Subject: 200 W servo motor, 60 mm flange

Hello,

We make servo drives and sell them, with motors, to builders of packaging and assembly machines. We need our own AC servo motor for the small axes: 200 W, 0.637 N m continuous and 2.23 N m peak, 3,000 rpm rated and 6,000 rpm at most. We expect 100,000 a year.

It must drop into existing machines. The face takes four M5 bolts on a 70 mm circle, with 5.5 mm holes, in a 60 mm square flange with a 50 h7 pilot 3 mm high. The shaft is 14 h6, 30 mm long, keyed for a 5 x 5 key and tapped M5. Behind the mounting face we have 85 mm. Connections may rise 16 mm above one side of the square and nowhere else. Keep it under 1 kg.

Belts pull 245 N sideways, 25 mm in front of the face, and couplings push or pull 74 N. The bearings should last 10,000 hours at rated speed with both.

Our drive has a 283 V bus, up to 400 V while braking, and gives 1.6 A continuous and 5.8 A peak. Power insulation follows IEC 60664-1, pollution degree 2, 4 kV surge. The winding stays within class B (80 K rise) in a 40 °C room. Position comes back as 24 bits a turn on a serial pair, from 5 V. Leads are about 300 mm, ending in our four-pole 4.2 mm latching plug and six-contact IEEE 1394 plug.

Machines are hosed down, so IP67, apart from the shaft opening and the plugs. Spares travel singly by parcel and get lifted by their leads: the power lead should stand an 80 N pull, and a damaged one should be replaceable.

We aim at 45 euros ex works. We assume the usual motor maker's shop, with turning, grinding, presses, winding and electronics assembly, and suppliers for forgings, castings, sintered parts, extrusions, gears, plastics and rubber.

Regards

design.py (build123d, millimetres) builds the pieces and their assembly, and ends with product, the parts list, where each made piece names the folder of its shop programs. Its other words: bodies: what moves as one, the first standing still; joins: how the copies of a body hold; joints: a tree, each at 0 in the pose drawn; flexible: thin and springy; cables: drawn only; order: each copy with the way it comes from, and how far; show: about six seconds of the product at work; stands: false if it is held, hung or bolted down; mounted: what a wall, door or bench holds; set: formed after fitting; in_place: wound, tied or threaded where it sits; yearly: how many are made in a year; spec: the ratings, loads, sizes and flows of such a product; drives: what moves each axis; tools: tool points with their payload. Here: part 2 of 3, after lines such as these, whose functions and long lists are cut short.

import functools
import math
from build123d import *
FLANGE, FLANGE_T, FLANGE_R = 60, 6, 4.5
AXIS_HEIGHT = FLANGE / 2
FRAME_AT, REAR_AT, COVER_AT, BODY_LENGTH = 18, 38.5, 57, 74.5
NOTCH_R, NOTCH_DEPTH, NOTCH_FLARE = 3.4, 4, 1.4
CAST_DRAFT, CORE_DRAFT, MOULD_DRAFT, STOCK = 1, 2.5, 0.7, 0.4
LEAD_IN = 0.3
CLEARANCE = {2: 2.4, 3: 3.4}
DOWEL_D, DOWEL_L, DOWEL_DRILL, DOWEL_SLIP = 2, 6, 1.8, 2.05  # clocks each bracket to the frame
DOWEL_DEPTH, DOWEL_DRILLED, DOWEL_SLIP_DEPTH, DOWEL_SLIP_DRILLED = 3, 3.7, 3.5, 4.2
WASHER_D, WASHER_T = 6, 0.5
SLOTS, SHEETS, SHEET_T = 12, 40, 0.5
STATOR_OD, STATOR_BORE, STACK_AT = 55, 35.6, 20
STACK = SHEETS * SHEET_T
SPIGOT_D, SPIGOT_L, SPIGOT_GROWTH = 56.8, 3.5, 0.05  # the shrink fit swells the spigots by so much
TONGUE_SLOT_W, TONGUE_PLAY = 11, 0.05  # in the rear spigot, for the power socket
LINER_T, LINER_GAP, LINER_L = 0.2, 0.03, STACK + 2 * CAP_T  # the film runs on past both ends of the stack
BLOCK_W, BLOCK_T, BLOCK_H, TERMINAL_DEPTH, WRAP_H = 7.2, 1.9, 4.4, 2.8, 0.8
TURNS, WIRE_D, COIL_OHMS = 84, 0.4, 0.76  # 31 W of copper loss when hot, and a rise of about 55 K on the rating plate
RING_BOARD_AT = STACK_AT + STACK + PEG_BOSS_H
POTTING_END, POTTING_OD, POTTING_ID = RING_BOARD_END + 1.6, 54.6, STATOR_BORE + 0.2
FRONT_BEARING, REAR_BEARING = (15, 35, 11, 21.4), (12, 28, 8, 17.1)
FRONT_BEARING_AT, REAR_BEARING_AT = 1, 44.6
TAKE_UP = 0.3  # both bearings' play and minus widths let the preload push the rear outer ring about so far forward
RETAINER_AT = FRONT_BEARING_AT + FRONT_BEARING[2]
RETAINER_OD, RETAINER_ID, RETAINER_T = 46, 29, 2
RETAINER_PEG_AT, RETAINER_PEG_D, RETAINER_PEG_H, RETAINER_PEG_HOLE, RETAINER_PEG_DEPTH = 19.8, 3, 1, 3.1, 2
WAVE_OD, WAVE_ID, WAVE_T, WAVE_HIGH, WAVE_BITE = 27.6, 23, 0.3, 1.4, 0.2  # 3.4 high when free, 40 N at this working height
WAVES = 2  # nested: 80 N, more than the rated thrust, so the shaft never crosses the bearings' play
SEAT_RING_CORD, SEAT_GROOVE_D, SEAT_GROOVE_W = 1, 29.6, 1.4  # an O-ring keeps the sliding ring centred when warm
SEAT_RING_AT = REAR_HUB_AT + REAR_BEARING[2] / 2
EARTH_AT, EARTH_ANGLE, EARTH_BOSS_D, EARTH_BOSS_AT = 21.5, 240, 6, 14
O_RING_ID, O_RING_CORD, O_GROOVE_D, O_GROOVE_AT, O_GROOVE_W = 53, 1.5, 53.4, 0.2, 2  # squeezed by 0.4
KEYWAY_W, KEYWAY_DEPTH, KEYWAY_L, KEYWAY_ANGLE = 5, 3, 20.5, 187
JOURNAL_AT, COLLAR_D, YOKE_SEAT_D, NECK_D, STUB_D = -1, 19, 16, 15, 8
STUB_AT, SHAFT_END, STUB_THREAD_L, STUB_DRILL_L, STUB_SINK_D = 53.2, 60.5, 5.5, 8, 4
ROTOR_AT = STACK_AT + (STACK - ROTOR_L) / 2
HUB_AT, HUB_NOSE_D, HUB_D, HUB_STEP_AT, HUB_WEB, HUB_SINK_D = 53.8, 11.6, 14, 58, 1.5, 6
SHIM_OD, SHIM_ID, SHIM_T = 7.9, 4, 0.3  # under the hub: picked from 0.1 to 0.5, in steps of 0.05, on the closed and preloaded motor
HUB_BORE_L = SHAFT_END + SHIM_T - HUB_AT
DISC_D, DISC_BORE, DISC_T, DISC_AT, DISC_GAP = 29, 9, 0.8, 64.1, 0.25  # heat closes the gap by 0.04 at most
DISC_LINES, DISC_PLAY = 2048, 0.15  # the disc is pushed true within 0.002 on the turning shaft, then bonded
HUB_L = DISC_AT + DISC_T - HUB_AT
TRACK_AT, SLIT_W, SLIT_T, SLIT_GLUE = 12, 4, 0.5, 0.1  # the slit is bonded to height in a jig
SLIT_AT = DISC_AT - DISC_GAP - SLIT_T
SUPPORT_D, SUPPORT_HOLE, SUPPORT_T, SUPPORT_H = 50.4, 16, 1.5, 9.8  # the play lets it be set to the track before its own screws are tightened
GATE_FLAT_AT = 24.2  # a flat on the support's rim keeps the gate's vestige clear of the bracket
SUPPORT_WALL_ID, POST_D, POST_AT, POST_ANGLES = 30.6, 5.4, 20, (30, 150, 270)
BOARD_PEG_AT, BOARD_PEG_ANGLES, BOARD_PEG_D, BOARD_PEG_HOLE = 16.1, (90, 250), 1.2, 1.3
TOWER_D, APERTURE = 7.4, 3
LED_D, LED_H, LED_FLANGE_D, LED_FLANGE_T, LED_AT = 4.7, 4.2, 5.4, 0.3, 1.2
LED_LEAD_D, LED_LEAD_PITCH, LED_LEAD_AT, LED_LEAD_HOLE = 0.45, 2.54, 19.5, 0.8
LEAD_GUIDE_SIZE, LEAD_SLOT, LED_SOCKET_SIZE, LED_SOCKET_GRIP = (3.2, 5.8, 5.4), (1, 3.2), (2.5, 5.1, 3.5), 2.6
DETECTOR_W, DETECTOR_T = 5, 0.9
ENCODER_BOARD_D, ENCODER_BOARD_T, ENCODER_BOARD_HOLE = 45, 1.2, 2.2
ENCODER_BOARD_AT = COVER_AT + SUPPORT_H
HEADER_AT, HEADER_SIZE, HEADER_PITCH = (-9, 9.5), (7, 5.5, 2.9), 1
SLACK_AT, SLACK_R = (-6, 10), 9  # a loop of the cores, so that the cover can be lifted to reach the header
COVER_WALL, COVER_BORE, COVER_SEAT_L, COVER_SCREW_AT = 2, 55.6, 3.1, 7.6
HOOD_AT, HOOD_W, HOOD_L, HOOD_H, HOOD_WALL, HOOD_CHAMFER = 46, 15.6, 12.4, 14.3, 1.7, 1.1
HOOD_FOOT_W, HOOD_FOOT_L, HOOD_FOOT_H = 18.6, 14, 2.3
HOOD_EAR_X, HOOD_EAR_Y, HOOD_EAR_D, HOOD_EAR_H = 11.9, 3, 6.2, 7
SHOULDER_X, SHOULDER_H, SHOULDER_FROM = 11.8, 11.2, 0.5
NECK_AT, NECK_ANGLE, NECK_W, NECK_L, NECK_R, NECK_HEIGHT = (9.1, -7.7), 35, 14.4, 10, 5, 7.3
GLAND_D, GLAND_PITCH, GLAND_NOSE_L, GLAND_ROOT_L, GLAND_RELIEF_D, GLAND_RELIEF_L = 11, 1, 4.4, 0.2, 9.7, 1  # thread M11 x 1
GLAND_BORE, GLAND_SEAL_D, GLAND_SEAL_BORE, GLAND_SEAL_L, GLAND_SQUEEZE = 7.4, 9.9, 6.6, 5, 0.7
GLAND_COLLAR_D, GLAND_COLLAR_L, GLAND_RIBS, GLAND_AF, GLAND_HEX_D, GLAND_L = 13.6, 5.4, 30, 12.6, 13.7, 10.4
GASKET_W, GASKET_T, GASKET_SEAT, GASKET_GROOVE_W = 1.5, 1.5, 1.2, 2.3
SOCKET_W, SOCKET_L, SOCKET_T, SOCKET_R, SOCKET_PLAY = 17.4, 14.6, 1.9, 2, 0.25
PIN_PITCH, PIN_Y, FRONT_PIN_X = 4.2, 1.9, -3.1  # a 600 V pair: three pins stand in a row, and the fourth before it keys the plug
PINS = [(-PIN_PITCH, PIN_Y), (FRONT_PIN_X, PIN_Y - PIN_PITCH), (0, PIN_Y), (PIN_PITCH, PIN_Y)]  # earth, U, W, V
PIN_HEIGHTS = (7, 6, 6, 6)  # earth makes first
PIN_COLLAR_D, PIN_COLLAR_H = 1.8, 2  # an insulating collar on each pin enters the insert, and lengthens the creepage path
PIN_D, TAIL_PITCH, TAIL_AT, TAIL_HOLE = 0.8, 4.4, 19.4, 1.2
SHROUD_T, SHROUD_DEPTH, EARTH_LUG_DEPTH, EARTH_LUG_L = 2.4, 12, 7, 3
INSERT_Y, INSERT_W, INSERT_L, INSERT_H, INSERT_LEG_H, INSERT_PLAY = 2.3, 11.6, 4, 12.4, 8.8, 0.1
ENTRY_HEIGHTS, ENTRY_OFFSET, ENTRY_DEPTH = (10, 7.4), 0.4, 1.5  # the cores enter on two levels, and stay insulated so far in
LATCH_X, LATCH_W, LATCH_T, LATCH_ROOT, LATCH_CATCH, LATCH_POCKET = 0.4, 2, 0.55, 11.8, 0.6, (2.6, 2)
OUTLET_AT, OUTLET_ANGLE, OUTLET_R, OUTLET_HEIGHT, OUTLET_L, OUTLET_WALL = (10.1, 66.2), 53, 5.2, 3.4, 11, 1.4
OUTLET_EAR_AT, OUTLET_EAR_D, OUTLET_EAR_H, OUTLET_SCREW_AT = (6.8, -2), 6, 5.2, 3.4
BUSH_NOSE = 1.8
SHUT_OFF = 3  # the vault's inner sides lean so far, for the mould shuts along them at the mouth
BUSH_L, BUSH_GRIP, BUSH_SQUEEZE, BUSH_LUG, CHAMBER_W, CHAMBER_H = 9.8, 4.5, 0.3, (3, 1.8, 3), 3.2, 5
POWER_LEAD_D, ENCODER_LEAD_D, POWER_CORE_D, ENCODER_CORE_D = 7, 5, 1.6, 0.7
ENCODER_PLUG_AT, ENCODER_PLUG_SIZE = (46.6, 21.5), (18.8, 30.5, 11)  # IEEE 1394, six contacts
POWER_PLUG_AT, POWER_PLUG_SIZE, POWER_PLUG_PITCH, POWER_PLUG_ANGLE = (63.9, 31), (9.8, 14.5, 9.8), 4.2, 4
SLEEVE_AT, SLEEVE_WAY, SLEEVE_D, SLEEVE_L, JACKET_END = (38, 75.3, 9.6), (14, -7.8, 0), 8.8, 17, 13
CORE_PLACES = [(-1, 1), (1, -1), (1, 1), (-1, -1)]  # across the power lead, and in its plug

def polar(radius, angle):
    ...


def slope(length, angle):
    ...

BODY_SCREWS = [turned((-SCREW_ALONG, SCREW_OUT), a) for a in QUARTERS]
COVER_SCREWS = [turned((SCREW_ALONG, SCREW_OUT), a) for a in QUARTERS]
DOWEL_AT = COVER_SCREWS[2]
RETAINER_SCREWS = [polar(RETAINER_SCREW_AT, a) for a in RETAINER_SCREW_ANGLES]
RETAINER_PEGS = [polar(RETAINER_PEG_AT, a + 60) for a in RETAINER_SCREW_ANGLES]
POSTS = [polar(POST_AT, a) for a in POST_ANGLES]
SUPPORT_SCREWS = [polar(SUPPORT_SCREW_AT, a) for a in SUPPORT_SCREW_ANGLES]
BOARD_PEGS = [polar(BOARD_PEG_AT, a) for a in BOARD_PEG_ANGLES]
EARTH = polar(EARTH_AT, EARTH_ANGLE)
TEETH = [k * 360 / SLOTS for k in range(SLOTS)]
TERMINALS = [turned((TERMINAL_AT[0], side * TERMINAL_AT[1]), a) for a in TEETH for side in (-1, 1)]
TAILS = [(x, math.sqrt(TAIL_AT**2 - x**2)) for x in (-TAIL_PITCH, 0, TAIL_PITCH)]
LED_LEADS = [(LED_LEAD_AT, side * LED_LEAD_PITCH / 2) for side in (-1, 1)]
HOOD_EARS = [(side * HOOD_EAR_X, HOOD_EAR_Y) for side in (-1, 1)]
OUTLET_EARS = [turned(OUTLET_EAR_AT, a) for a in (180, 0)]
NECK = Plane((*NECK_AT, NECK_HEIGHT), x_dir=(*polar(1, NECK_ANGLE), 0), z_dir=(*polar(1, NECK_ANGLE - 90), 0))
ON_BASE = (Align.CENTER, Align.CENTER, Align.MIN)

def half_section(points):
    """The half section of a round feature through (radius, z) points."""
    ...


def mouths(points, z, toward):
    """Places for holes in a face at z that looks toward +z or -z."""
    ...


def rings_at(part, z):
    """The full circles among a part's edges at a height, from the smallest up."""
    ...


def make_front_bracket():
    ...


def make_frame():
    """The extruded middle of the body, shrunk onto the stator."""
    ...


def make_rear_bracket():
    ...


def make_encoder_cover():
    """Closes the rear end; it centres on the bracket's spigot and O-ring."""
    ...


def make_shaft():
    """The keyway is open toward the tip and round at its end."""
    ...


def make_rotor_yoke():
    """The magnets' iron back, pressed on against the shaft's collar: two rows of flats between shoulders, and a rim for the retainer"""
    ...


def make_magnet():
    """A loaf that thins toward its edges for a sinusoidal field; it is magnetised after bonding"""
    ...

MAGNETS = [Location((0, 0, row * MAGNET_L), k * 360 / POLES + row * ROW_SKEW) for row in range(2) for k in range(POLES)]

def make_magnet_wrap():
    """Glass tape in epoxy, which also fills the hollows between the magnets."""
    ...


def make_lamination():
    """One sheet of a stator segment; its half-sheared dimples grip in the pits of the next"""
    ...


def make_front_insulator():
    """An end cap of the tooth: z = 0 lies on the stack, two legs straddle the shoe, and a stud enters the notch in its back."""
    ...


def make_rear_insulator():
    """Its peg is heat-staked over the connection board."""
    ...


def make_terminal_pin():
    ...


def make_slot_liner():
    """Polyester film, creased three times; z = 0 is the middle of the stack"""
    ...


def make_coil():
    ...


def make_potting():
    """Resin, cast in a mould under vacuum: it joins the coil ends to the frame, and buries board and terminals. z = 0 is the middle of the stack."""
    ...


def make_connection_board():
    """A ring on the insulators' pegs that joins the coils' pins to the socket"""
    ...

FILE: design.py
def make_bearing_retainer():
    """Three half-sheared pegs locate it in the bracket; drawn up by three screws, it clamps the front bearing's outer ring"""
    with BuildPart() as retainer:
        Cylinder(RETAINER_OD / 2, RETAINER_T, align=ON_BASE)
        Hole(RETAINER_ID / 2)
        with Locations(*RETAINER_SCREWS):
            Hole(2 / 2)
        with Locations(*mouths(RETAINER_PEGS, 0, -1)):
            Cylinder(RETAINER_PEG_D / 2, RETAINER_PEG_H, align=ON_BASE)
        with Locations(*mouths(RETAINER_PEGS, RETAINER_T, 1)):
            Hole(RETAINER_PEG_D / 2, RETAINER_PEG_H)
    return retainer.part


def hub_profile():
    """(radius, z) along the hub's outside, from its nose back."""
    step, seat, spigot = HUB_STEP_AT - HUB_AT, DISC_AT - HUB_AT, DISC_BORE / 2 - DISC_PLAY
    return [(HUB_NOSE_D / 2 - LEAD_IN, 0), (HUB_NOSE_D / 2, LEAD_IN), (HUB_NOSE_D / 2, step), (HUB_D / 2, step), (HUB_D / 2, seat), (spigot, seat),
            (spigot, HUB_L - LEAD_IN), (spigot - LEAD_IN, HUB_L)]


def make_encoder_hub():
    """Carries the code disc; it seats on the shaft's end through the shim that sets the disc's gap"""
    with BuildPart() as hub:
        revolve(half_section([
            *hub_profile(), (HUB_SINK_D / 2, HUB_L), (HUB_SINK_D / 2, HUB_BORE_L + HUB_WEB), (CLEARANCE[3] / 2, HUB_BORE_L + HUB_WEB),
            (CLEARANCE[3] / 2, HUB_BORE_L), (STUB_D / 2, HUB_BORE_L), (STUB_D / 2, LEAD_IN), (STUB_D / 2 + LEAD_IN, 0)]))
    return hub.part


def make_encoder_support():
    """Holds LED and slit in front of the disc, and the board on two pegs behind it"""
    rise, tower = SUPPORT_H - SUPPORT_T, SLIT_AT - SLIT_GLUE - COVER_AT
    lean, wall = slope(rise, MOULD_DRAFT), SUPPORT_WALL_ID / 2
    with BuildPart() as support:
        revolve(half_section([
            (SUPPORT_HOLE / 2, 0), (SUPPORT_D / 2 - LEAD_IN, 0), (SUPPORT_D / 2, LEAD_IN), (SUPPORT_D / 2, SUPPORT_T), (wall + SUPPORT_T + lean, SUPPORT_T),
            (wall + SUPPORT_T, SUPPORT_H), (wall + lean, SUPPORT_H), (wall, SUPPORT_T), (SUPPORT_HOLE / 2, SUPPORT_T)]))
        fillet(rings_at(support, SUPPORT_T)[1:3], 0.5)
        split(bisect_by=Plane.YZ.offset(-GATE_FLAT_AT))
        with BuildSketch(Plane.XY.offset(SUPPORT_T)):  # posts, each tied to the wall
            with PolarLocations(POST_AT, 3, POST_ANGLES[0]):
                Circle(POST_D / 2)
                with Locations((-POST_D / 2 - 0.3, 0)):
                    Rectangle(2, 2)
        extrude(amount=rise, taper=MOULD_DRAFT)
        with Locations(*mouths(BOARD_PEGS, SUPPORT_H, 1)):
            Cylinder(BOARD_PEG_D / 2, ENCODER_BOARD_T + LEAD_IN, align=ON_BASE)
        chamfer(support.edges().group_by(Axis.Z)[-1], LEAD_IN)
        with Locations((TRACK_AT, 0, SUPPORT_T)):  # tower of the LED, which carries the slit
            Cone(TOWER_D / 2, TOWER_D / 2 - lean, tower - SUPPORT_T, align=ON_BASE)
        with BuildSketch(Plane.XY.offset(SUPPORT_T)):  # guide that holds its leads true to their socket
            with Locations((LED_LEAD_AT, 0)):
                Rectangle(*LEAD_GUIDE_SIZE[:2])
        extrude(amount=LEAD_GUIDE_SIZE[2] - SUPPORT_T, taper=MOULD_DRAFT)
        with BuildSketch(Plane.XY.offset(LEAD_GUIDE_SIZE[2])):
            with Locations((LED_LEAD_AT, 0)):
                Rectangle(*LEAD_SLOT)
        extrude(amount=-LEAD_GUIDE_SIZE[2], taper=-MOULD_DRAFT, mode=Mode.SUBTRACT)
        with Locations((TRACK_AT, 0)):
            Cylinder(LED_FLANGE_D / 2 + 0.1, SUPPORT_T, align=ON_BASE, mode=Mode.SUBTRACT)
            Cone(LED_D / 2 + 0.1, LED_D / 2 + 0.03, LED_AT + LED_H + 0.05, align=ON_BASE, mode=Mode.SUBTRACT)
            Hole(APERTURE / 2)
        with Locations(((TRACK_AT + LED_LEAD_AT + 1) / 2, 0)):  # way for its leads
            Box(LED_LEAD_AT + 1 - TRACK_AT, LED_LEAD_PITCH + 1.2, SUPPORT_T, align=ON_BASE, mode=Mode.SUBTRACT)
        with Locations(*POSTS):
            Cone(CLEARANCE[2] / 2 + 0.1, CLEARANCE[2] / 2, SUPPORT_H, align=ON_BASE, mode=Mode.SUBTRACT)
        with Locations(*SUPPORT_SCREWS):
            Hole(CLEARANCE[2] / 2)
    return support.part


def make_encoder_board():
    """Reads the disc and sends the angle to the amplifier"""
    with BuildPart() as board:
        Cylinder(ENCODER_BOARD_D / 2, ENCODER_BOARD_T, align=ON_BASE)
        with Locations(*POSTS):
            Hole(ENCODER_BOARD_HOLE / 2)
        with Locations(*LED_LEADS):
            Hole(LED_LEAD_HOLE / 2)
        with Locations(*BOARD_PEGS):
            Hole(BOARD_PEG_HOLE / 2)
    return board.part


HOOD_ROOM_W, HOOD_ROOM_L = HOOD_W - 2 * HOOD_WALL, HOOD_L - 2 * HOOD_WALL
GASKET_INSIDE = (HOOD_ROOM_W + 0.3, HOOD_ROOM_L + 0.3, 0.5)  # width, length, corner
GASKET_OUTSIDE = (GASKET_INSIDE[0] + 2 * GASKET_W, GASKET_INSIDE[1] + 2 * GASKET_W, 1.1)
NECK_CORNER_Y = NECK_AT[1] + polar(NECK_W / 2, NECK_ANGLE)[1]
HOOD_POCKET = (12.8, -0.6)


def hood_room_plan():
    """Room for the plug insert behind two steps that locate it, and for the cores in front of them"""
    step = INSERT_Y - INSERT_L / 2 - INSERT_PLAY
    with BuildSketch() as plan:
        Rectangle(HOOD_ROOM_W - 1.6, HOOD_ROOM_L)
        with Locations((0, step)):
            Rectangle(HOOD_ROOM_W, HOOD_ROOM_L / 2 - step, align=(Align.CENTER, Align.MIN))
    return plan.sketch


def latch_blade():
    """The tip of the neck's slide, which sinks the pocket for the insert's latch in the rear wall"""
    with BuildPart() as blade:
        with BuildSketch(NECK.offset(-NECK_L)):
            Rectangle(*LATCH_POCKET)
        extrude(amount=-NECK_L)
        split(bisect_by=Plane.XZ.offset(-HOOD_ROOM_L / 2 - LATCH_CATCH))
    return blade.part


def hood_moulding():
    """The angled hood of the power plug, with two screw ears, and a neck with a nose for the gland nut."""
    with BuildPart() as hood:
        with BuildSketch():
            RectangleRounded(HOOD_W, HOOD_L, 1.5)
        extrude(amount=HOOD_H, taper=1)
        chamfer(hood.edges().group_by(Axis.Z)[-1], HOOD_CHAMFER)
        with BuildSketch():
            RectangleRounded(HOOD_FOOT_W, HOOD_FOOT_L, 0.8)
        extrude(amount=HOOD_FOOT_H, taper=1)
        with BuildSketch():
            with Locations((0, HOOD_EAR_Y)):
                SlotCenterToCenter(2 * HOOD_EAR_X, HOOD_EAR_D)
            Polygon((0, 0), (HOOD_EAR_X, NECK_CORNER_Y - 1), (HOOD_EAR_X + HOOD_EAR_D / 2, NECK_CORNER_Y + 0.4), (HOOD_EAR_X + HOOD_EAR_D / 2, HOOD_EAR_Y), (0, HOOD_EAR_Y), align=None)
        extrude(amount=HOOD_EAR_H, taper=1)
        with BuildSketch():  # shoulder behind the right screw
            Polygon((0, SHOULDER_FROM), (SHOULDER_X, SHOULDER_FROM), (SHOULDER_X, HOOD_L / 2 + 0.4), (0, HOOD_L / 2 + 0.4), align=None)
        shoulder = extrude(amount=HOOD_H - 0.4, taper=1, mode=Mode.PRIVATE)
        add(shoulder.split(Plane((SHOULDER_X, 0, SHOULDER_H), z_dir=(0.57, 0, 0.82)), Keep.BOTTOM))
        with BuildSketch(NECK) as neck:
            with Locations((0, HOOD_H / 2 - NECK_HEIGHT)):
                Trapezoid(NECK_W + 0.2, HOOD_H, 89)
            fillet(neck.vertices().group_by(Axis.Y)[-1], NECK_R)
        extrude(amount=-NECK_L)
        with Locations(*((x, y, HOOD_EAR_H) for x, y in HOOD_EARS)):  # room for the screw heads
            Cone(2.2, 2.4, HOOD_H, align=ON_BASE, mode=Mode.SUBTRACT)
        with Locations(*HOOD_EARS):
            Cone(CLEARANCE[2] / 2 + 0.1, CLEARANCE[2] / 2, HOOD_EAR_H, align=ON_BASE, mode=Mode.SUBTRACT)
        with Locations(HOOD_POCKET):  # cores out the lump between neck and ear
            Cone(1.1, 1, HOOD_EAR_H - HOOD_WALL, align=ON_BASE, mode=Mode.SUBTRACT)
        extrude(hood_room_plan(), amount=HOOD_H - HOOD_WALL, taper=MOULD_DRAFT, mode=Mode.SUBTRACT)
        add(latch_blade(), mode=Mode.SUBTRACT)
        with Locations(NECK):  # the nose and its bore
            Cylinder(GLAND_D / 2, GLAND_NOSE_L - GLAND_PITCH / 2, align=ON_BASE)
            with Locations((0, 0, GLAND_NOSE_L - GLAND_PITCH / 2)):
                Cone(GLAND_D / 2, (GLAND_D - GLAND_PITCH) / 2, GLAND_PITCH / 2, align=ON_BASE)
            with Locations((0, 0, -NECK_L - 0.5)):
                Cone(GLAND_BORE / 2 - 0.1, GLAND_BORE / 2 + 0.05, NECK_L + 0.5 + GLAND_NOSE_L, align=ON_BASE, mode=Mode.SUBTRACT)
    return hood.part


def make_power_hood():
    with BuildPart() as hood:
        add(hood_moulding())
        with BuildSketch(NECK.offset(GLAND_ROOT_L)):  # relief of the thread
            Circle(GLAND_D / 2 + 0.1)
            Circle(GLAND_RELIEF_D / 2, mode=Mode.SUBTRACT)
        extrude(amount=GLAND_RELIEF_L - GLAND_ROOT_L, mode=Mode.SUBTRACT)
    return hood.part


GLAND_CHAMBER_D, GLAND_CONE_END = GLAND_D - GLAND_PITCH, GLAND_NOSE_L + GLAND_SEAL_L
GLAND_THREAD_L = GLAND_NOSE_L + 1.2 * GLAND_PITCH


def nut_moulding():
    """The gland's cap nut: serrated collar and hexagon, with a cone inside that wedges the seal onto the lead."""
    with BuildPart() as nut:
        with BuildSketch(Plane.XY.offset(GLAND_COLLAR_L)):
            RegularPolygon(GLAND_AF / 2, 6, major_radius=False)
            Circle(GLAND_HEX_D / 2, mode=Mode.INTERSECT)
        extrude(amount=GLAND_L - GLAND_COLLAR_L, taper=MOULD_DRAFT)
        chamfer(nut.edges().group_by(Axis.Z)[-1], LEAD_IN)
        with BuildSketch(Plane.XY.offset(GLAND_COLLAR_L)):  # serrated collar
            Polygon(*(polar(GLAND_COLLAR_D / 2 - 0.25 * (k % 2), k * 180 / GLAND_RIBS) for k in range(2 * GLAND_RIBS)), align=None)
        extrude(amount=-GLAND_COLLAR_L, taper=MOULD_DRAFT)
        chamber, mouth = GLAND_CHAMBER_D / 2, GLAND_BORE / 2
        revolve(half_section([
            (0, 0), (GLAND_D / 2 + GLAND_ROOT_L, 0), (chamber + 0.08, GLAND_PITCH / 2 + GLAND_ROOT_L), (chamber, GLAND_CONE_END - chamber + mouth), (mouth, GLAND_CONE_END), (mouth, GLAND_L - LEAD_IN),
            (mouth + LEAD_IN, GLAND_L), (0, GLAND_L)]), mode=Mode.SUBTRACT)
        with BuildSketch(Plane.XY.offset(GLAND_COLLAR_L + 0.9)):  # a shallow slot in each flat, whose ends slope for the slides
            with PolarLocations(GLAND_AF / 2, 6, 30):
                Trapezoid(5.2, 0.5, 25, rotation=90)
        extrude(amount=1.4, mode=Mode.SUBTRACT)
    return nut.part


def make_gland_nut():
    with BuildPart() as nut:
        add(nut_moulding())
        Cylinder(GLAND_D / 2, GLAND_THREAD_L, align=ON_BASE, mode=Mode.SUBTRACT)
    return nut.part


def make_gland_seal():
    """A sleeve with a cone, drawn free: the nut squeezes it 0.35 into the jacket, where it holds about 100 N"""
    outside, bore, tip, length = GLAND_SEAL_D / 2, GLAND_SEAL_BORE / 2, GLAND_BORE / 2, GLAND_SEAL_L + GLAND_SQUEEZE
    with BuildPart() as seal:
        revolve(half_section([(bore, 0), (outside, 0), (outside, length - outside + tip), (tip, length), (bore, length)]))
    return seal.part


def make_hood_gasket():
    """Squeezed by a fifth between the hood and the socket's groove"""
    with BuildPart() as gasket:
        with BuildSketch():
            RectangleRounded(*GASKET_OUTSIDE)
            RectangleRounded(*GASKET_INSIDE, mode=Mode.SUBTRACT)
        extrude(amount=GASKET_T)
    return gasket.part


def arch(radius, plane, sole=0, lean=1):
    """The outlet's section: round above the lead's axis, with sides that lean out down to the cover."""
    x, rise = polar(radius, lean)
    y = OUTLET_HEIGHT + rise
    foot = x + slope(y + sole, lean)
    with BuildSketch(plane) as section:
        with BuildLine():
            Polyline((-x, y), (-foot, -sole), (foot, -sole), (x, y))
            ThreePointArc((x, y), (0, OUTLET_HEIGHT + radius), (-x, y))
        make_face()
    return section.sketch


def outlet_vault(radius, back, lean=1):
    """The arch from the outlet's mouth to a drafted end at y = back."""
    with BuildPart() as vault:
        extrude(arch(radius, Plane.XZ.offset(OUTLET_L / 2), lean=lean), amount=OUTLET_L + 1, dir=(0, 1, 0))
        split(bisect_by=Plane((0, back, 0), z_dir=(0, *polar(1, 1))), keep=Keep.BOTTOM)
    return vault.part


def make_outlet_cap():
    """A vault with two ears that turns the encoder lead forward."""
    with BuildPart() as cap:
        add(outlet_vault(OUTLET_R, OUTLET_L / 2))
        fillet([e for e in cap.faces().sort_by(Axis.Y)[-1].edges() if e.center().Z > 1], 1.2)
        split(bisect_by=Plane((0, -OUTLET_L / 2, 0), z_dir=(0, *polar(1, -1))), keep=Keep.TOP)
        with BuildSketch():
            SlotCenterToCenter(2 * math.hypot(*OUTLET_EAR_AT), OUTLET_EAR_D, rotation=math.degrees(math.atan2(OUTLET_EAR_AT[1], OUTLET_EAR_AT[0])))
            Polygon((0, 0), (OUTLET_R - 1, 0.3 - OUTLET_L / 2), (OUTLET_EAR_AT[0] + 1, OUTLET_EAR_AT[1] - OUTLET_EAR_D / 2 + 0.2), OUTLET_EAR_AT, align=None)  # web to the mouth
        extrude(amount=OUTLET_EAR_H, taper=1)
        add(outlet_vault(OUTLET_R - OUTLET_WALL, OUTLET_L / 2 - OUTLET_WALL, SHUT_OFF), mode=Mode.SUBTRACT)
        with Locations(*OUTLET_EARS):
            Cone(CLEARANCE[2] / 2 + 0.05, CLEARANCE[2] / 2, OUTLET_SCREW_AT, align=ON_BASE, mode=Mode.SUBTRACT)
            with Locations((0, 0, OUTLET_SCREW_AT)):
                Cone(2.15, 2.25, OUTLET_R, align=ON_BASE, mode=Mode.SUBTRACT)
    return cap.part


def make_outlet_bush():
    """A boot that fills the cap: it grips the encoder lead, and its sole seals all round the cover's slot. z runs out along the lead."""
    with BuildPart() as bush:
        extrude(arch(OUTLET_R - 0.3, Plane.XY), amount=BUSH_NOSE, dir=(0, 0, 1))
        fillet([e for e in bush.edges().group_by(Axis.Z)[-1] if e.center().Y > 1], BUSH_NOSE - 0.2)
        extrude(arch(OUTLET_R - OUTLET_WALL + BUSH_SQUEEZE, Plane.XY, BUSH_SQUEEZE, SHUT_OFF), amount=BUSH_L, dir=(0, 0, -1))
        with Locations((0, 0, -BUSH_GRIP)):
            Box(*BUSH_LUG, align=(Align.CENTER, Align.MAX, Align.MIN))  # catches in the slot when the lead is pulled
            Box(CHAMBER_W, 2 * CHAMBER_H, CHAMBER_W, align=(Align.CENTER, Align.CENTER, Align.MAX), mode=Mode.SUBTRACT)  # the cores turn down here
        with Locations((0, OUTLET_HEIGHT, BUSH_NOSE)):
            Hole(ENCODER_LEAD_D / 2, BUSH_NOSE + BUSH_GRIP)
    return bush.part


# Bought parts


def ring(outside, inside, height, edge=0):
    with BuildPart() as part:
        Cylinder(outside / 2, height, align=ON_BASE)
        Hole(inside / 2)
        if edge:
            chamfer(part.edges().filter_by(GeomType.CIRCLE), edge)
    return part.part


def ball_track(bearing):
    """Radius of the circle of balls, and of a ball."""
    return (bearing[0] + bearing[1]) / 4, 0.15 * (bearing[1] - bearing[0])


def make_inner_ring(bearing):
    bore, _, width, shoulder = bearing
    track, ball = ball_track(bearing)
    with BuildPart() as inner:
        add(ring(shoulder, bore, width, 0.3))
        with Locations((0, 0, width / 2)):
            Torus(track, ball + 0.02, mode=Mode.SUBTRACT)
    return inner.part


def make_outer_ring(bearing):
    """With both seals, which lie below its faces, and the row of balls as one ring"""
    _, outside, width, shoulder = bearing
    track, ball = ball_track(bearing)
    with BuildPart() as outer:
        add(ring(outside, shoulder + 0.5, width, 0.3))
        with Locations((0, 0, 0), (0, 0, width)):
            Cylinder(track + 0.7 * ball, 0.7, mode=Mode.SUBTRACT)
        with Locations((0, 0, width / 2)):
            Torus(track, ball)
    return outer.part


def wave(radius):
    height = (WAVE_HIGH - TAKE_UP + WAVE_BITE - WAVE_T) / 2
    return Edge.make_spline([(*polar(radius, a), height + polar(height, 3 * a)[0]) for a in range(0, 360, 10)], periodic=True)


def make_wave_washer():
    """Three waves that preload both bearings, drawn a little into what they press on"""
    with BuildPart() as washer:
        extrude(Face.make_surface_from_curves(wave(WAVE_ID / 2), wave(WAVE_OD / 2)), amount=WAVE_T, dir=(0, 0, 1))
    return washer.part


def make_o_ring(bore, cord):
    with BuildPart() as o_ring:
        Torus((bore + cord) / 2, cord / 2)
    return o_ring.part


def make_dowel():
    with BuildPart() as dowel:
        Cylinder(DOWEL_D / 2, DOWEL_L, align=ON_BASE)
        chamfer(dowel.edges().filter_by(GeomType.CIRCLE), 0.2)
    return dowel.part


def make_socket_screw(length):
    """ISO 4762, M3."""
    with BuildPart() as screw:
        revolve(half_section([(0, -length), (1.15, -length), (1.5, 0.35 - length), (1.5, 0), (2.75, 0), (2.75, 2.7), (2.5, 3), (0, 3)]))
        with BuildSketch(Plane.XY.offset(3)):
            RegularPolygon(1.25, 6, major_radius=False)
        extrude(amount=-1.6, mode=Mode.SUBTRACT)
    return screw.part


def make_button_screw(length):
    """ISO 7380, M3."""
    with BuildPart() as screw:
        with BuildSketch(Plane.XZ):
            with BuildLine():
                Polyline((1.2, 1.65), (0, 1.65), (0, -length), (1.15, -length), (1.5, 0.35 - length), (1.5, 0), (2.85, 0), (2.85, 0.25))
                RadiusArc((2.85, 0.25), (1.2, 1.65), -3)
            make_face()
        revolve()
        with BuildSketch(Plane.XY.offset(1.65)):
            RegularPolygon(1, 6, major_radius=False)
        extrude(amount=-1.1, mode=Mode.SUBTRACT)
    return screw.part


def make_pan_screw(d, length, head, height, point=0.25):
    """Pan head with a cross recess; point is the chamfer of its tip."""
    with BuildPart() as screw:
        revolve(half_section([(0, -length), (max(d / 2 - point, 0.2), -length), (d / 2, point - length), (d / 2, 0), (head / 2, 0), (head / 2, height), (0, height)]))
        fillet(screw.edges().group_by(Axis.Z)[-1], 0.55 * height)
        with BuildSketch(Plane.XY.offset(height)):
            Rectangle(0.55 * head, 0.14 * head)
            Rectangle(0.14 * head, 0.55 * head)
        extrude(amount=-0.55 * height, mode=Mode.SUBTRACT)
    return screw.part


TAG_RING, TAG_HOLE, TAG_T, TAG_L, TAG_BARREL_D, TAG_BARREL_L, EARTH_WIRE_D = 6, 3.2, 0.8, 11, 3.2, 5, 1.7


def make_earth_tag():
    """A ring with a crimp barrel, which lies along x."""
    with BuildPart() as tag:
        with BuildSketch():
            Circle(TAG_RING / 2)
            Rectangle(TAG_L - TAG_BARREL_L, TAG_BARREL_D - 1, align=(Align.MIN, Align.CENTER))
            Circle(TAG_HOLE / 2, mode=Mode.SUBTRACT)
        extrude(amount=TAG_T)
        with BuildSketch(Plane.YZ.offset(TAG_L - TAG_BARREL_L)):
            with Locations((0, TAG_BARREL_D / 2)):
                Circle(TAG_BARREL_D / 2)
                Circle(EARTH_WIRE_D / 2, mode=Mode.SUBTRACT)
        extrude(amount=TAG_BARREL_L)
    return tag.part


def plate(width, length, height):
    with BuildPart() as part:
        Box(width, length, height, align=ON_BASE)
    return part.part


def make_led():
    """A TO-46 can with a lens; its two leads are formed out and back, and plug into a socket under the board."""
    low, top = -0.5, SUPPORT_H - LED_SOCKET_SIZE[2] + LED_SOCKET_GRIP - LED_AT
    with BuildPart() as led:
        Cylinder(LED_D / 2, LED_H, align=ON_BASE)
        fillet(led.edges().group_by(Axis.Z)[-1], 1.5)
        Cylinder(LED_FLANGE_D / 2, LED_FLANGE_T, align=ON_BASE)
        for x, y in LED_LEADS:
            with BuildLine() as lead:
                FilletPolyline((0, y, 0.2), (0, y, low), (x - TRACK_AT, y, low), (x - TRACK_AT, y, top), radius=0.4)
            with BuildSketch(Plane((0, y, 0.2))):
                Circle(LED_LEAD_D / 2)
            sweep(path=lead.line)
    return led.part


def make_led_socket():
    """Hangs from z = 0 on two solder tails; funnels lead into its two sprung contacts."""
    width, length, height = LED_SOCKET_SIZE
    with BuildPart() as socket:
        Box(width, length, height, align=(Align.CENTER, Align.CENTER, Align.MAX))
        with Locations(*((0, y) for _, y in LED_LEADS)):
            Cylinder(LED_LEAD_HOLE / 2 - 0.15, ENCODER_BOARD_T + 0.6, align=ON_BASE)
        with Locations(*mouths([(0, y) for _, y in LED_LEADS], -height, -1)):
            CounterSinkHole(LED_LEAD_D / 2, 0.9, LED_SOCKET_GRIP + 0.4, counter_sink_angle=90)
    return socket.part


def make_encoder_header():
    """Side-entry header with the lead's keyed crimp housing in it; the wires leave toward +y. The two are drawn as one"""
    width, length, height = HEADER_SIZE
    with BuildPart() as header:
        with Locations((0, -0.6)):
            Box(width, length - 1.2, height, align=ON_BASE)
        with Locations((0, length / 2 - 0.6, 0.5)):
            Box(width - 1, 1.2, height - 1, align=ON_BASE)
    return header.part


SHROUD_Y = POTTING_END - HOOD_AT
EARTH_LUG = (-INSERT_W / 2 - EARTH_LUG_L, SHROUD_Y + SHROUD_T / 2, -EARTH_LUG_DEPTH)

def core_entry(k):
    """Where a core enters the insert, looking out: in line with the lead for the row, and from the right for the front pin."""
    (x, y), z = PINS[k], ENTRY_HEIGHTS[k % 2]
    if y < PIN_Y:
        return Plane((x + INSERT_L / 2, y, z), z_dir=(1, 0, 0)).location
    return Plane((x + ENTRY_OFFSET, INSERT_Y - INSERT_L / 2, z), z_dir=NECK.z_dir).location


ENTRIES = [core_entry(k) for k in range(len(PINS))]


def make_power_socket():
    """In the hood's frame: a flange with the gasket's groove and a tongue for the frame's slot, four pins in collars, and a shroud
    from which the three phases run forward into the board, and the earth sideways as a crimp lug"""
    front = REAR_AT - HOOD_AT
    with BuildPart() as socket:
        with BuildSketch() as block:
            with Locations((0, front + SOCKET_L / 2)):
                Rectangle(SOCKET_W, SOCKET_L)
            fillet(block.vertices().group_by(Axis.Y)[-1], SOCKET_R)
        extrude(amount=-SOCKET_T)
        with Locations((0, front, (STATOR_OD - FLANGE) / 2 + TONGUE_PLAY)):
            Box(TONGUE_SLOT_W - 2 * TONGUE_PLAY, SPIGOT_L, 1, align=(Align.CENTER, Align.MIN, Align.MIN))
        with Locations((0, SHROUD_Y + SHROUD_T / 2, -SHROUD_DEPTH)):
            Box(INSERT_W, SHROUD_T, SHROUD_DEPTH, align=ON_BASE)
        width, length = (side + 0.3 for side in GASKET_OUTSIDE[:2])
        with BuildSketch():
            RectangleRounded(width, length, 1.2)
            Rectangle(width - 2 * GASKET_GROOVE_W, length - 2 * GASKET_GROOVE_W, mode=Mode.SUBTRACT)
        extrude(amount=-GASKET_SEAT, mode=Mode.SUBTRACT)
        for pin, height in zip(PINS, PIN_HEIGHTS):
            with Locations(pin):
                Cylinder(PIN_COLLAR_D / 2, PIN_COLLAR_H, align=ON_BASE)
                Cylinder(PIN_D / 2, height, align=ON_BASE)
        with Locations(*(Plane((x, SHROUD_Y, z - FLANGE / 2), z_dir=(0, -1, 0)) for x, z in TAILS)):
            Cylinder(PIN_D / 2, POTTING_END - RING_BOARD_AT, align=ON_BASE)
        with Locations(Plane(EARTH_LUG, z_dir=(1, 0, 0))):
            Cylinder(EARTH_WIRE_D / 2 + 0.2, EARTH_LUG_L, align=ON_BASE)
            Cylinder(EARTH_WIRE_D / 2, EARTH_LUG_L - 0.5, align=ON_BASE, mode=Mode.SUBTRACT)
    return socket.part


def make_plug_insert():
    """Four crimp contacts, each in a cell of its own: three in a block and one in a low leg. A latch on its back snaps into the hood"""
    back, catch = INSERT_Y + INSERT_L / 2, NECK_HEIGHT - LATCH_POCKET[1] / 2 + 0.15
    barb = HOOD_ROOM_L / 2 + LATCH_CATCH - 0.2
    well, floor = PIN_COLLAR_D + 2 * INSERT_PLAY, PIN_COLLAR_H + INSERT_PLAY
    with BuildPart() as insert:
        with Locations((FRONT_PIN_X, INSERT_Y - PIN_PITCH / 2)):
            Box(INSERT_L, INSERT_L + PIN_PITCH, INSERT_LEG_H, align=ON_BASE)
        chamfer(insert.edges().group_by(Axis.Z)[-1], LEAD_IN)
        with Locations((0, INSERT_Y)):
            Box(INSERT_W, INSERT_L, INSERT_H, align=ON_BASE)
        chamfer(insert.edges().group_by(Axis.Z)[-1], LEAD_IN)
        with Locations((LATCH_X, back, catch - 0.4)):  # room for the latch to spring back
            Box(LATCH_W + 0.8, 2 * (LATCH_T + LATCH_CATCH), LATCH_ROOT - catch + 0.4, align=ON_BASE, mode=Mode.SUBTRACT)
        with BuildSketch(Plane.YZ.offset(LATCH_X)):
            Polygon((back - LATCH_T, catch), (barb, catch), (barb, catch + 0.3), (back, catch + 1.6), (back, LATCH_ROOT), (back - LATCH_T, LATCH_ROOT), align=None)
        extrude(amount=LATCH_W / 2, both=True)
        for pin, height in zip(PINS, PIN_HEIGHTS):  # a well for the collar, and a funnel from it into the contact
            with Locations(pin):
                Cylinder(well / 2, floor, align=ON_BASE, mode=Mode.SUBTRACT)
                Cylinder(PIN_D / 2, height + 0.5, align=ON_BASE, mode=Mode.SUBTRACT)
                with Locations((0, 0, floor)):
                    Cone(well / 2, PIN_D / 2, (well - PIN_D) / 2, align=ON_BASE, mode=Mode.SUBTRACT)
        with Locations(*ENTRIES):
            Cylinder(POWER_CORE_D / 2 + 0.05, 2 * ENTRY_DEPTH, mode=Mode.SUBTRACT)
    return insert.part


HORN_X, HORN_L, HORN_POCKET = 6.6, 4.3, (2, 2.5, 3.6)


def make_encoder_plug():
    """The grey housing, in two halves: its face is y = 0, and it lies on z = 0."""
    width, length, height = ENCODER_PLUG_SIZE
    half, waist, middle = width / 2, width / 2 - 3, height / 2
    side = [(half, 0), (half, 7.4), (half - 0.8, 7.4), (half - 0.8, 8.4), (half, 8.4), (half, 13.6),
            (waist, 16), (waist, 24), (waist + 0.6, 24), (waist + 0.6, 26.6), (waist - 0.2, 26.6), (waist - 0.2, 27.8), (waist + 0.6, 27.8), (waist + 0.6, length)]
    with BuildPart() as plug:
        with BuildSketch():
            Polygon(*side, *((-x, y) for x, y in reversed(side)), align=None)
        extrude(amount=height)
        chamfer(plug.edges().filter_by(Plane.XY), 0.3)
        with BuildSketch(Plane.XZ):  # bevels on the shell's keyed side
            with Locations((half, 0), (half, height)):
                RegularPolygon(2.8, 4)
        extrude(amount=-2.6, mode=Mode.SUBTRACT)
        with BuildSketch(Plane.XY.offset(height)):  # sunk field
            with Locations((0, 8.5)):
                RectangleRounded(13.4, 6, 0.8)
        extrude(amount=-0.25, mode=Mode.SUBTRACT)
        for way in (-1, 1):
            with Locations((way * (HORN_X + half) / 2, -HORN_L / 2, middle)):  # horn that guards a latch
                Box(half - HORN_X, HORN_L, 5)
            with Locations((way * (HORN_X + HORN_POCKET[0] / 2), HORN_POCKET[1] / 2 - HORN_L, middle)):
                Box(*HORN_POCKET, mode=Mode.SUBTRACT)
            with BuildSketch(Plane.XY.offset(middle)):  # ribbed release button, which hinges at its rear end
                Polygon(*((way * (waist + x), y) for x, y in [(0.9, 16), (2.8, 15.6), (2.8, 22.6), (0.6, 24), (0, 24), (0, 22.6), (0.4, 22.6)][::way]), align=None)
            extrude(amount=3.3, both=True)
            with Locations(*((way * (waist + 2.8), 16.6 + 1.3 * k, middle) for k in range(5))):
                Box(0.8, 0.6, 7, mode=Mode.SUBTRACT)
            with Locations((way * half, 4.6, middle), (way * (waist + 0.6), length, middle)):  # seam between the halves
                Box(0.3, 2 * (HORN_L + 4.6), 0.15, mode=Mode.SUBTRACT)
        with Locations(Plane((0, length, middle), z_dir=(0, 1, 0))):
            Hole(ENCODER_LEAD_D / 2 + 0.1, 4)
    return plug.part


def make_plug_latch():
    """A steel blade in a horn, with a barb toward +x."""
    with BuildPart() as latch:
        with BuildSketch():
            Polygon((0, 0), (0.3, 0), (1, 0.9), (0.3, 0.9), (0.3, HORN_POCKET[1]), (0, HORN_POCKET[1]), align=None)
        extrude(amount=HORN_POCKET[2] / 2 - 0.1, both=True)
    return latch.part


SHELL_W, SHELL_H, SHELL_L, SHELL_T, NOSE_L = 11, 6, 7, 0.3, 1.8


def shell_section(y, inset=0):
    """The IEEE 1394 outline, keyed by two bevels on one side."""
    with BuildSketch(Plane.XZ.offset(-y)) as section:
        Rectangle(SHELL_W - 2 * inset, SHELL_H - 2 * inset)
        chamfer(section.vertices().group_by(Axis.X)[-1], 1.7 - 0.6 * inset)
    return section.sketch


def shell_tabs():
    """Places of the shell's four tabs, which hold the nose."""
    return [(x, -SHELL_L, z * (SHELL_H - SHELL_T) / 2) for x in (-2.8, 2.4) for z in (-1, 1)]


def make_plug_shell():
    with BuildPart() as shell:
        loft([shell_section(0, -0.5), shell_section(-1.2)])
        extrude(shell_section(0), amount=SHELL_L)
        extrude(shell_section(0, SHELL_T), amount=SHELL_L, mode=Mode.SUBTRACT)
        with Locations(*shell_tabs()):
            Box(1.2, NOSE_L, SHELL_T)
        with Locations((0, -SHELL_L / 2, SHELL_H / 2)):
            Hole(0.5, 1)
    return shell.part


def make_plug_nose():
    with BuildPart() as nose:
        extrude(shell_section(-SHELL_L), amount=NOSE_L)
        chamfer(nose.edges().group_by(Axis.Y)[0], 0.3)
        with Locations(*shell_tabs()):
            Box(1.8, 2 * NOSE_L, SHELL_T, mode=Mode.SUBTRACT)
        extrude(shell_section(0, SHELL_T), amount=SHELL_L)
        with Locations((-0.3, -SHELL_L - NOSE_L)):
            Box(8, 12, 3, mode=Mode.SUBTRACT)
    return nose.part


def make_plug_contact():
    return plate(0.7, 5, 0.6)


def make_power_plug():
    """Four keyed silos, a body with ears, and a side latch: the body's face is y = 0, and it lies on z = 0."""
    width, length, height = POWER_PLUG_SIZE
    with BuildPart() as plug:
        with BuildSketch():
            with Locations((0, length / 2)):
                Rectangle(width, length)
            with Locations((0, length - 1)):
                Rectangle(width + 2.4, 2)
        extrude(amount=height)
        chamfer(plug.edges().filter_by(Plane.XY), 0.3)
        with Locations((width / 2, length / 2, 0), (width / 2, length / 2, height)):  # rebates beside the latch
            Box(2.6, length, 1.2, mode=Mode.SUBTRACT)
        for x, z in CORE_PLACES:
            with BuildSketch(Plane((x * POWER_PLUG_PITCH / 2, 0, (height + z * POWER_PLUG_PITCH) / 2), x_dir=(1, 0, 0), z_dir=(0, -1, 0))) as silo:
                Rectangle(3.8, 3.8)
                if x != z:  # two silos are keyed by bevels
                    chamfer(silo.vertices().group_by(Axis.X)[0], 0.9)
                fillet(silo.vertices(), 0.4)
                Circle(1.3, mode=Mode.SUBTRACT)
            extrude(amount=8.6)
        with BuildSketch(Plane.XY.offset(height / 2)) as latch:  # latch, with a hook and its lead-in
            Polygon(*((width / 2 + x, y) for x, y in [(0, 3), (1.6, 3), (1.6, -2.6), (0.5, -2.6), (0.5, -3.6), (1.8, -5.4), (2.9, -5.4), (3.2, 4), (4, 9.5), (2.6, 9.5), (1.8, 5), (0, 5)]), align=None)
            fillet([v for v in latch.vertices() if v.X > width / 2 + 1.7], 0.5)
        extrude(amount=2.4, both=True)
        with Locations(Plane((0, length, height / 2), x_dir=(1, 0, 0), z_dir=(0, 1, 0))):
            with GridLocations(POWER_PLUG_PITCH, POWER_PLUG_PITCH, 2, 2):
                Hole(1.3, 4)
    return plug.part


def make_shrink_sleeve():
    """Over the end of the power lead's jacket, and drawn down on the cores."""
    lead, full, cores = POWER_LEAD_D / 2, SLEEVE_D / 2, 2.4
    with BuildPart() as sleeve:
        revolve(half_section([
            (lead, 0), (lead + 0.5, 0), (full, 3), (full, JACKET_END), (cores + 0.6, SLEEVE_L - 1.5), (cores + 0.5, SLEEVE_L),
            (cores, SLEEVE_L), (cores, SLEEVE_L - 2), (lead, JACKET_END)]))
    return sleeve.part


# Places
MOTOR = Plane((0, 0, AXIS_HEIGHT), x_dir=(-1, 0, 0), z_dir=(0, 1, 0)).location
HOOD = Pos(0, HOOD_AT, FLANGE)
GLAND = HOOD * NECK.location
OUTLET = Location((*OUTLET_AT, FLANGE), OUTLET_ANGLE)
ENCODER_PLUG = Pos(*ENCODER_PLUG_AT, 0)
PLUG_AXIS = ENCODER_PLUG * Pos(0, 0, ENCODER_PLUG_SIZE[2] / 2)
POWER_PLUG = Location((*POWER_PLUG_AT, 0), POWER_PLUG_ANGLE)
SLEEVE = Plane(SLEEVE_AT, z_dir=SLEEVE_WAY).location
FORWARD = Rot(180, 0, 0)
EARTH_TAG = MOTOR * Location((*EARTH, REAR_AT + EARTH_BOSS_AT), EARTH_ANGLE + 102) * FORWARD


def at(z, point=(0, 0), angle=0):
    """A place on the motor, z behind the mounting face."""
    return MOTOR * Location((*point, z), angle)


if __name__ == "__main__":
    lamination, magnet, coil = make_lamination(), make_magnet(), make_coil()
    front_insulator, rear_insulator, liner, terminal = make_front_insulator(), make_rear_insulator(), make_slot_liner(), make_terminal_pin()
    body_screw, cover_screw, washer, dowel = make_socket_screw(40), make_button_screw(12), ring(WASHER_D, 3.2, WASHER_T), make_dowel()
    long_screw, hood_screw, tapping_screw = make_pan_screw(2, 14, 4, 1.6), make_pan_screw(2, 10, 4, 1.6), make_pan_screw(2.2, 8, 4, 1.6)
    support_screw, wave_washer, contact, plug_latch = make_pan_screw(2, 5, 4, 1.6), make_wave_washer(), make_plug_contact(), make_plug_latch()
    assembly = Compound(children=[
        at(0) * make_front_bracket(),  # Front bracket-1
        at(FRAME_AT) * make_frame(),  # Frame-1
        at(REAR_AT) * make_rear_bracket(),  # Rear bracket-1
        at(COVER_AT) * make_encoder_cover(),  # Encoder cover-1
        *[at(NOTCH_DEPTH - WASHER_T, p) * FORWARD * body_screw for p in BODY_SCREWS],  # Body screw
        *[at(NOTCH_DEPTH - WASHER_T, p) * washer for p in BODY_SCREWS],  # Washer
        *[at(z - DOWEL_DEPTH, DOWEL_AT) * dowel for z in (FRAME_AT, REAR_AT)],  # Dowel
        *[at(COVER_AT + COVER_SCREW_AT, p) * cover_screw for p in COVER_SCREWS],  # Cover screw
        at(COVER_AT + O_GROOVE_AT + O_GROOVE_W / 2) * make_o_ring(O_RING_ID, O_RING_CORD),  # Cover O-ring-1
        *[at(STACK_AT + k * SHEET_T, angle=a) * lamination for a in TEETH for k in range(SHEETS)],  # Lamination
        *[at(STACK_AT, angle=a) * FORWARD * front_insulator for a in TEETH],  # Front insulator
        *[at(STACK_AT + STACK, angle=a) * rear_insulator for a in TEETH],  # Rear insulator
        *[at(STACK_AT + STACK + BLOCK_H - TERMINAL_DEPTH, angle=a) * Pos(*p) * terminal for a in TEETH for p in TERMINALS[:2]],  # Terminal pin
        *[at(STACK_AT + STACK / 2, angle=a) * side * liner for a in TEETH for side in (FORWARD, Location())],  # Slot liner
        *[at(STACK_AT + STACK / 2, angle=a) * coil for a in TEETH],  # Coil
        at(STACK_AT + STACK / 2) * make_potting(),  # Potting-1
        at(RING_BOARD_AT) * make_connection_board(),  # Connection board-1
        EARTH_TAG * make_earth_tag(),  # Earth tag-1
        EARTH_TAG * Pos(0, 0, TAG_T) * make_pan_screw(3, 5, 5.6, 2.4, 0.35),  # Earth screw-1
        at(0, angle=KEYWAY_ANGLE) * make_shaft(),  # Shaft-1
        at(ROTOR_AT) * make_rotor_yoke(),  # Rotor yoke-1
        *[at(ROTOR_AT) * place * magnet for place in MAGNETS],  # Magnet
        at(ROTOR_AT) * make_magnet_wrap(),  # Magnet wrap-1
        at(FRONT_BEARING_AT) * make_inner_ring(FRONT_BEARING),  # Front bearing inner ring-1
        at(FRONT_BEARING_AT) * make_outer_ring(FRONT_BEARING),  # Front bearing outer ring-1
        at(RETAINER_AT) * make_bearing_retainer(),  # Bearing retainer-1
        *[at(0, p) * FORWARD * long_screw for p in RETAINER_SCREWS],  # Retainer screw
        at(REAR_BEARING_AT) * make_inner_ring(REAR_BEARING),  # Rear bearing inner ring-1
        at(REAR_BEARING_AT) * make_outer_ring(REAR_BEARING),  # Rear bearing outer ring-1
        at(REAR_AT + SEAT_RING_AT) * make_o_ring(REAR_BEARING[1], SEAT_RING_CORD),  # Bearing O-ring-1
        *[at(REAR_BEARING_AT + REAR_BEARING[2] + k * WAVE_T) * wave_washer for k in range(WAVES)],  # Wave washer
        at(SHAFT_END) * ring(SHIM_OD, SHIM_ID, SHIM_T),  # Shim-1
        at(HUB_AT) * make_encoder_hub(),  # Encoder hub-1
        at(HUB_AT + HUB_BORE_L + HUB_WEB) * make_socket_screw(6),  # Hub screw-1
        at(DISC_AT) * ring(DISC_D, DISC_BORE, DISC_T),  # Code disc-1
        at(COVER_AT) * make_encoder_support(),  # Encoder support-1
        *[at(COVER_AT + SUPPORT_T, p) * support_screw for p in SUPPORT_SCREWS],  # Support screw
        at(COVER_AT + LED_AT, (TRACK_AT, 0)) * make_led(),  # Encoder LED-1
        at(SLIT_AT, (TRACK_AT, 0)) * plate(SLIT_W, SLIT_W, SLIT_T),  # Fixed slit-1
        at(ENCODER_BOARD_AT - DETECTOR_T, (TRACK_AT, 0)) * plate(DETECTOR_W, DETECTOR_W, DETECTOR_T),  # Detector-1
        at(ENCODER_BOARD_AT, (LED_LEAD_AT, 0)) * make_led_socket(),  # LED socket-1
        at(ENCODER_BOARD_AT) * make_encoder_board(),  # Encoder board-1
        at(ENCODER_BOARD_AT + ENCODER_BOARD_T, HEADER_AT) * make_encoder_header(),  # Encoder header-1
        *[at(ENCODER_BOARD_AT + ENCODER_BOARD_T, p) * long_screw for p in POSTS],  # Encoder screw
        HOOD * make_power_socket(),  # Power socket-1
        HOOD * make_plug_insert(),  # Plug insert-1
        HOOD * Pos(0, 0, -GASKET_SEAT) * make_hood_gasket(),  # Hood gasket-1
        HOOD * make_power_hood(),  # Power hood-1
        *[HOOD * Pos(*p, HOOD_EAR_H) * hood_screw for p in HOOD_EARS],  # Hood screw
        GLAND * Pos(0, 0, GLAND_NOSE_L - GLAND_SQUEEZE) * make_gland_seal(),  # Gland seal-1
        GLAND * make_gland_nut(),  # Gland nut-1
        OUTLET * make_outlet_cap(),  # Outlet cap-1
        OUTLET * Plane.XZ.offset(OUTLET_L / 2).location * make_outlet_bush(),  # Outlet bush-1
        *[OUTLET * Pos(*p, OUTLET_SCREW_AT) * tapping_screw for p in OUTLET_EARS],  # Outlet screw
        ENCODER_PLUG * make_encoder_plug(),  # Encoder plug-1
        PLUG_AXIS * make_plug_shell(),  # Encoder plug shell-1
        PLUG_AXIS * make_plug_nose(),  # Encoder plug nose-1
        *[PLUG_AXIS * Pos(x, -5.3, z) * contact for z in (-1.5, 0.9) for x in (-2, 0, 2)],  # Encoder plug contact
        *[PLUG_AXIS * Rot(0, a, 0) * Pos(HORN_X, -HORN_L, 0) * plug_latch for a in (0, 180)],  # Encoder plug latch
        POWER_PLUG * make_power_plug(),  # Power plug-1
        SLEEVE * make_shrink_sleeve(),  # Shrink sleeve-1
    ])


def spot(place, point=(0, 0, 0), way=None):
    """A point of a cable, given in a place's own coordinates, with the way that the cable runs there."""
    where = (place * Pos(*point)).position
    entry = ["stator", list(where)]
    return entry + [list(((place * Pos(*point) * Pos(*way)).position - where).normalized())] if way else entry


def copies(piece, count, first=1):
    return [f"{piece}-{k}" for k in range(first, first + count)]


def put(names, way=None, travel=0):
    names = [names] if isinstance(names, str) else names
    return {"put": names, "from": list(way), "travel": travel} if way else {"put": names}


def radial(angle):
    """The way outward from the motor's axis at an angle."""
    x, y = polar(1, angle)
    return -x, 0, y


def sheet(tooth, k):
    return f"Lamination-{tooth % SLOTS * SHEETS + k + 1}"


def encoder_core(k):
    """From the jacket's end in the boot, down through the cover's slot, behind the board, round the loop and into the header."""
    x, y = polar(0.65, 72 * k)
    jacket, side = BUSH_GRIP - OUTLET_L / 2, (2 - k) * HEADER_PITCH
    header, loop = at(ENCODER_BOARD_AT + ENCODER_BOARD_T + HEADER_SIZE[2] / 2, HEADER_AT), at(BODY_LENGTH - COVER_WALL - 1.2, SLACK_AT)
    return [spot(OUTLET, (x, jacket, OUTLET_HEIGHT + y), BACK), *(spot(OUTLET, (x, jacket + CHAMBER_W / 2 + y, z), DOWN) for z in (0, -4.5)),
            spot(header, (-0.75 * side - 1, 12, 0)), *(spot(loop, (*polar(SLACK_R - 0.75 * side, a), 0)) for a in range(140, 421, 40)),
            spot(header, (side + 1.5, 8 - 0.6 * side, 0)), spot(header, (side, HEADER_SIZE[1] / 2, 0), FRONT)]


FRONT, BACK, TOP, DOWN, AHEAD = (0, -1, 0), (0, 1, 0), (0, 0, 1), (0, 0, -1), (0, 0, 1)
ALONG_NECK = tuple(NECK.z_dir)
POWER_LEAD = [(19.5, 15, 70), (12.5, 0, 72.5), (-4, -7, 71), (-24.5, -2, 66), (-39.5, 9.5, 59), (-49.5, 24, 51), (-56.5, 40.5, 41.5),
              (-57.5, 55.5, 29), (-51.5, 70, 17), (-37.5, 82.5, 9.5), (-19.5, 90, 7.5), (0.5, 90.5, 8.5), (19.5, 85, 10)]
ENCODER_LEAD = [(23, 49, 64.5), (24, 30, 63.5), (13.5, 11, 63), (-6.5, 3, 64.5), (-28.5, 10, 63.5), (-45.5, 24, 59), (-53, 44, 49),
                (-47.5, 63, 34.5), (-36, 82, 24), (-17.5, 95.5, 13), (4.5, 94.5, 4.5), (24, 81.5, 3), (39, 67.5, 4.5)]
POWER_CORES = ["green", "red", "blue", "white"]  # earth, U, W, V
ENCODER_CORES = ["red", "black", "light blue", "white", "grey"]  # 5 V, 0 V, data pair, shield
PBT, BLACK = "PBT-GF30 V0", "black plastic"
PLUG_1394 = "IEEE 1394 solder plug, 6 contacts, with latches"

product = {
    "name": "AC servo motor, 200 W, 60 mm flange",
    "yearly": 100000,
    "pieces": {
        "Front bracket": {"folder": "front_bracket", "material": "aluminium A380", "finish": "aluminium"},  # its turned face is bright, but its sides are painted black
        "Frame": {"folder": "frame", "material": "aluminium 6063-T6", "finish": "black paint"},
        "Rear bracket": {"folder": "rear_bracket", "material": "aluminium A380", "finish": "black paint"},
        "Encoder cover": {"folder": "encoder_cover", "material": PBT, "finish": BLACK},
        "Body screw": {"bought": "ISO4762 M3x40", "finish": "blackened steel"},
        "Washer": {"bought": "small washer ISO 7092, M3, 3.2 x 6 x 0.5", "material": "steel", "finish": "zinc steel", "grams": 0.08},
        "Dowel": {"bought": "ISO2338 2x6"},
        "Cover screw": {"bought": "ISO7380 M3x12", "finish": "blackened steel"},
        "Cover O-ring": {"bought": "ORING 53x1.5", "material": "rubber NBR"},
        "Lamination": {"folder": "lamination", "material": "electrical steel M400-50A", "finish": "steel"},
        "Front insulator": {"folder": "front_insulator", "material": PBT, "finish": "white plastic"},
        "Rear insulator": {"folder": "rear_insulator", "material": PBT, "finish": "white plastic", "set": True},
        "Terminal pin": {"bought": "square terminal pin 0.5 x 6, pointed, tinned", "material": "phosphor bronze", "finish": "tinned", "grams": 0.014},
        "Slot liner": {"bought": f"polyester slot insulation {LINER_T} x {LINER_L:g}, class B, creased from the reel", "material": "PET", "finish": "#e8e2c8 plastic", "grams": 0.11},
        "Coil": {"bought": f"enamelled copper wire {WIRE_D} mm, class B, {TURNS} turns, {COIL_OHMS} ohm", "material": "copper", "finish": "copper", "grams": 6.2},
        "Potting": {"bought": "heat-conducting epoxy potting resin, class B", "material": "epoxy resin", "finish": "dark grey plastic", "grams": 14},
        "Connection board": {"folder": "connection_board", "material": "FR4", "finish": "green"},
        "Earth tag": {"bought": "bare crimp ring terminal M3, 0.5-1 mm2, DIN 46234", "material": "copper, tinned", "finish": "tinned", "grams": 0.5},
        "Earth screw": {"bought": "ISO7045 M3x5"},
        "Shaft": {"folder": "shaft", "material": "steel C45", "finish": "bright steel"},
        "Rotor yoke": {"folder": "rotor_yoke", "material": "steel C45", "finish": "steel"},
        "Magnet": {"bought": "neodymium loaf magnet N48SH, 9 x 12 x 2.9", "material": "neodymium magnet", "finish": "nickel", "grams": 1.8},
        "Magnet wrap": {"bought": "glass-fibre banding tape in epoxy", "material": "glass-epoxy", "finish": "clear", "grams": 4},
        "Front bearing inner ring": {"bought": "BEARING 6202", "grams": 14},
        "Front bearing outer ring": {"bought": "BEARING 6202", "grams": 31},
        "Bearing retainer": {"folder": "bearing_retainer", "material": "steel DC01", "finish": "zinc steel"},
        "Retainer screw": {"bought": "ISO7045 M2x14", "finish": "zinc steel"},
        "Rear bearing inner ring": {"bought": "BEARING 6001", "grams": 7},
        "Rear bearing outer ring": {"bought": "BEARING 6001", "grams": 15},
        "Wave washer": {"bought": "wave spring washer for bearing 6001, 27.6 x 23 x 0.3, 40 N", "material": "spring steel", "finish": "bright steel", "grams": 0.43, "flexible": True},
        "Bearing O-ring": {"bought": "ORING 28x1", "material": "rubber NBR"},
        "Shim": {"bought": "shim ring 4 x 8 x 0.3, steel, DIN 988", "material": "steel", "finish": "bright steel", "grams": 0.09},
        "Encoder hub": {"folder": "encoder_hub", "material": "stainless steel 303", "finish": "stainless steel"},
        "Hub screw": {"bought": "ISO4762 M3x6"},
        "Code disc": {"bought": f"encoder code disc, chrome on glass, 29 x 9 x 0.8, {DISC_LINES} lines", "material": "glass", "finish": "chrome", "grams": 1.2},
        "Encoder support": {"folder": "encoder_support", "material": "PPS-GF40", "finish": "dark grey plastic"},
        "Support screw": {"bought": "ISO7045 M2x5", "finish": "zinc steel"},
        "LED socket": {"bought": "low socket strip, 2 poles, 2.54 pitch, for 0.45 leads", "material": "nylon with bronze contacts", "finish": BLACK, "grams": 0.1},
        "Encoder LED": {"bought": "infrared LED 850 nm, TO-46 with lens, 20 mA", "material": "steel and glass", "finish": "gold", "grams": 0.3},
        "Fixed slit": {"bought": "encoder reticle, chrome on glass, 4 x 4 x 0.5", "material": "glass", "finish": "clear", "grams": 0.02},
        "Detector": {"bought": "photodiode array with amplifiers, 3.3 V, 5 x 5", "material": "silicon in epoxy", "finish": BLACK, "grams": 0.06},
        "Encoder board": {"folder": "encoder_board", "material": "FR4", "finish": "green"},
        "Encoder header": {"bought": "keyed wire-to-board connector, 5 poles, 1 mm pitch, side entry, 1 A", "material": "nylon", "finish": "white plastic", "grams": 0.15},
        "Encoder screw": {"bought": "ISO7045 M2x14", "finish": "zinc steel"},
        "Power socket": {"bought": f"right-angle flange socket, keyed, 3 brass pins and a leading earth in collars, {PIN_PITCH} mm pitch, 600 V 8 A, CTI 600", "material": "PBT with brass pins", "finish": "dark grey plastic", "grams": 1.4},
        "Plug insert": {"bought": f"latching plug insert, keyed, 4 angled crimp contacts, {PIN_PITCH} mm pitch, 600 V 8 A, CTI 600", "material": "PBT with brass contacts", "finish": "white plastic", "grams": 1.2},
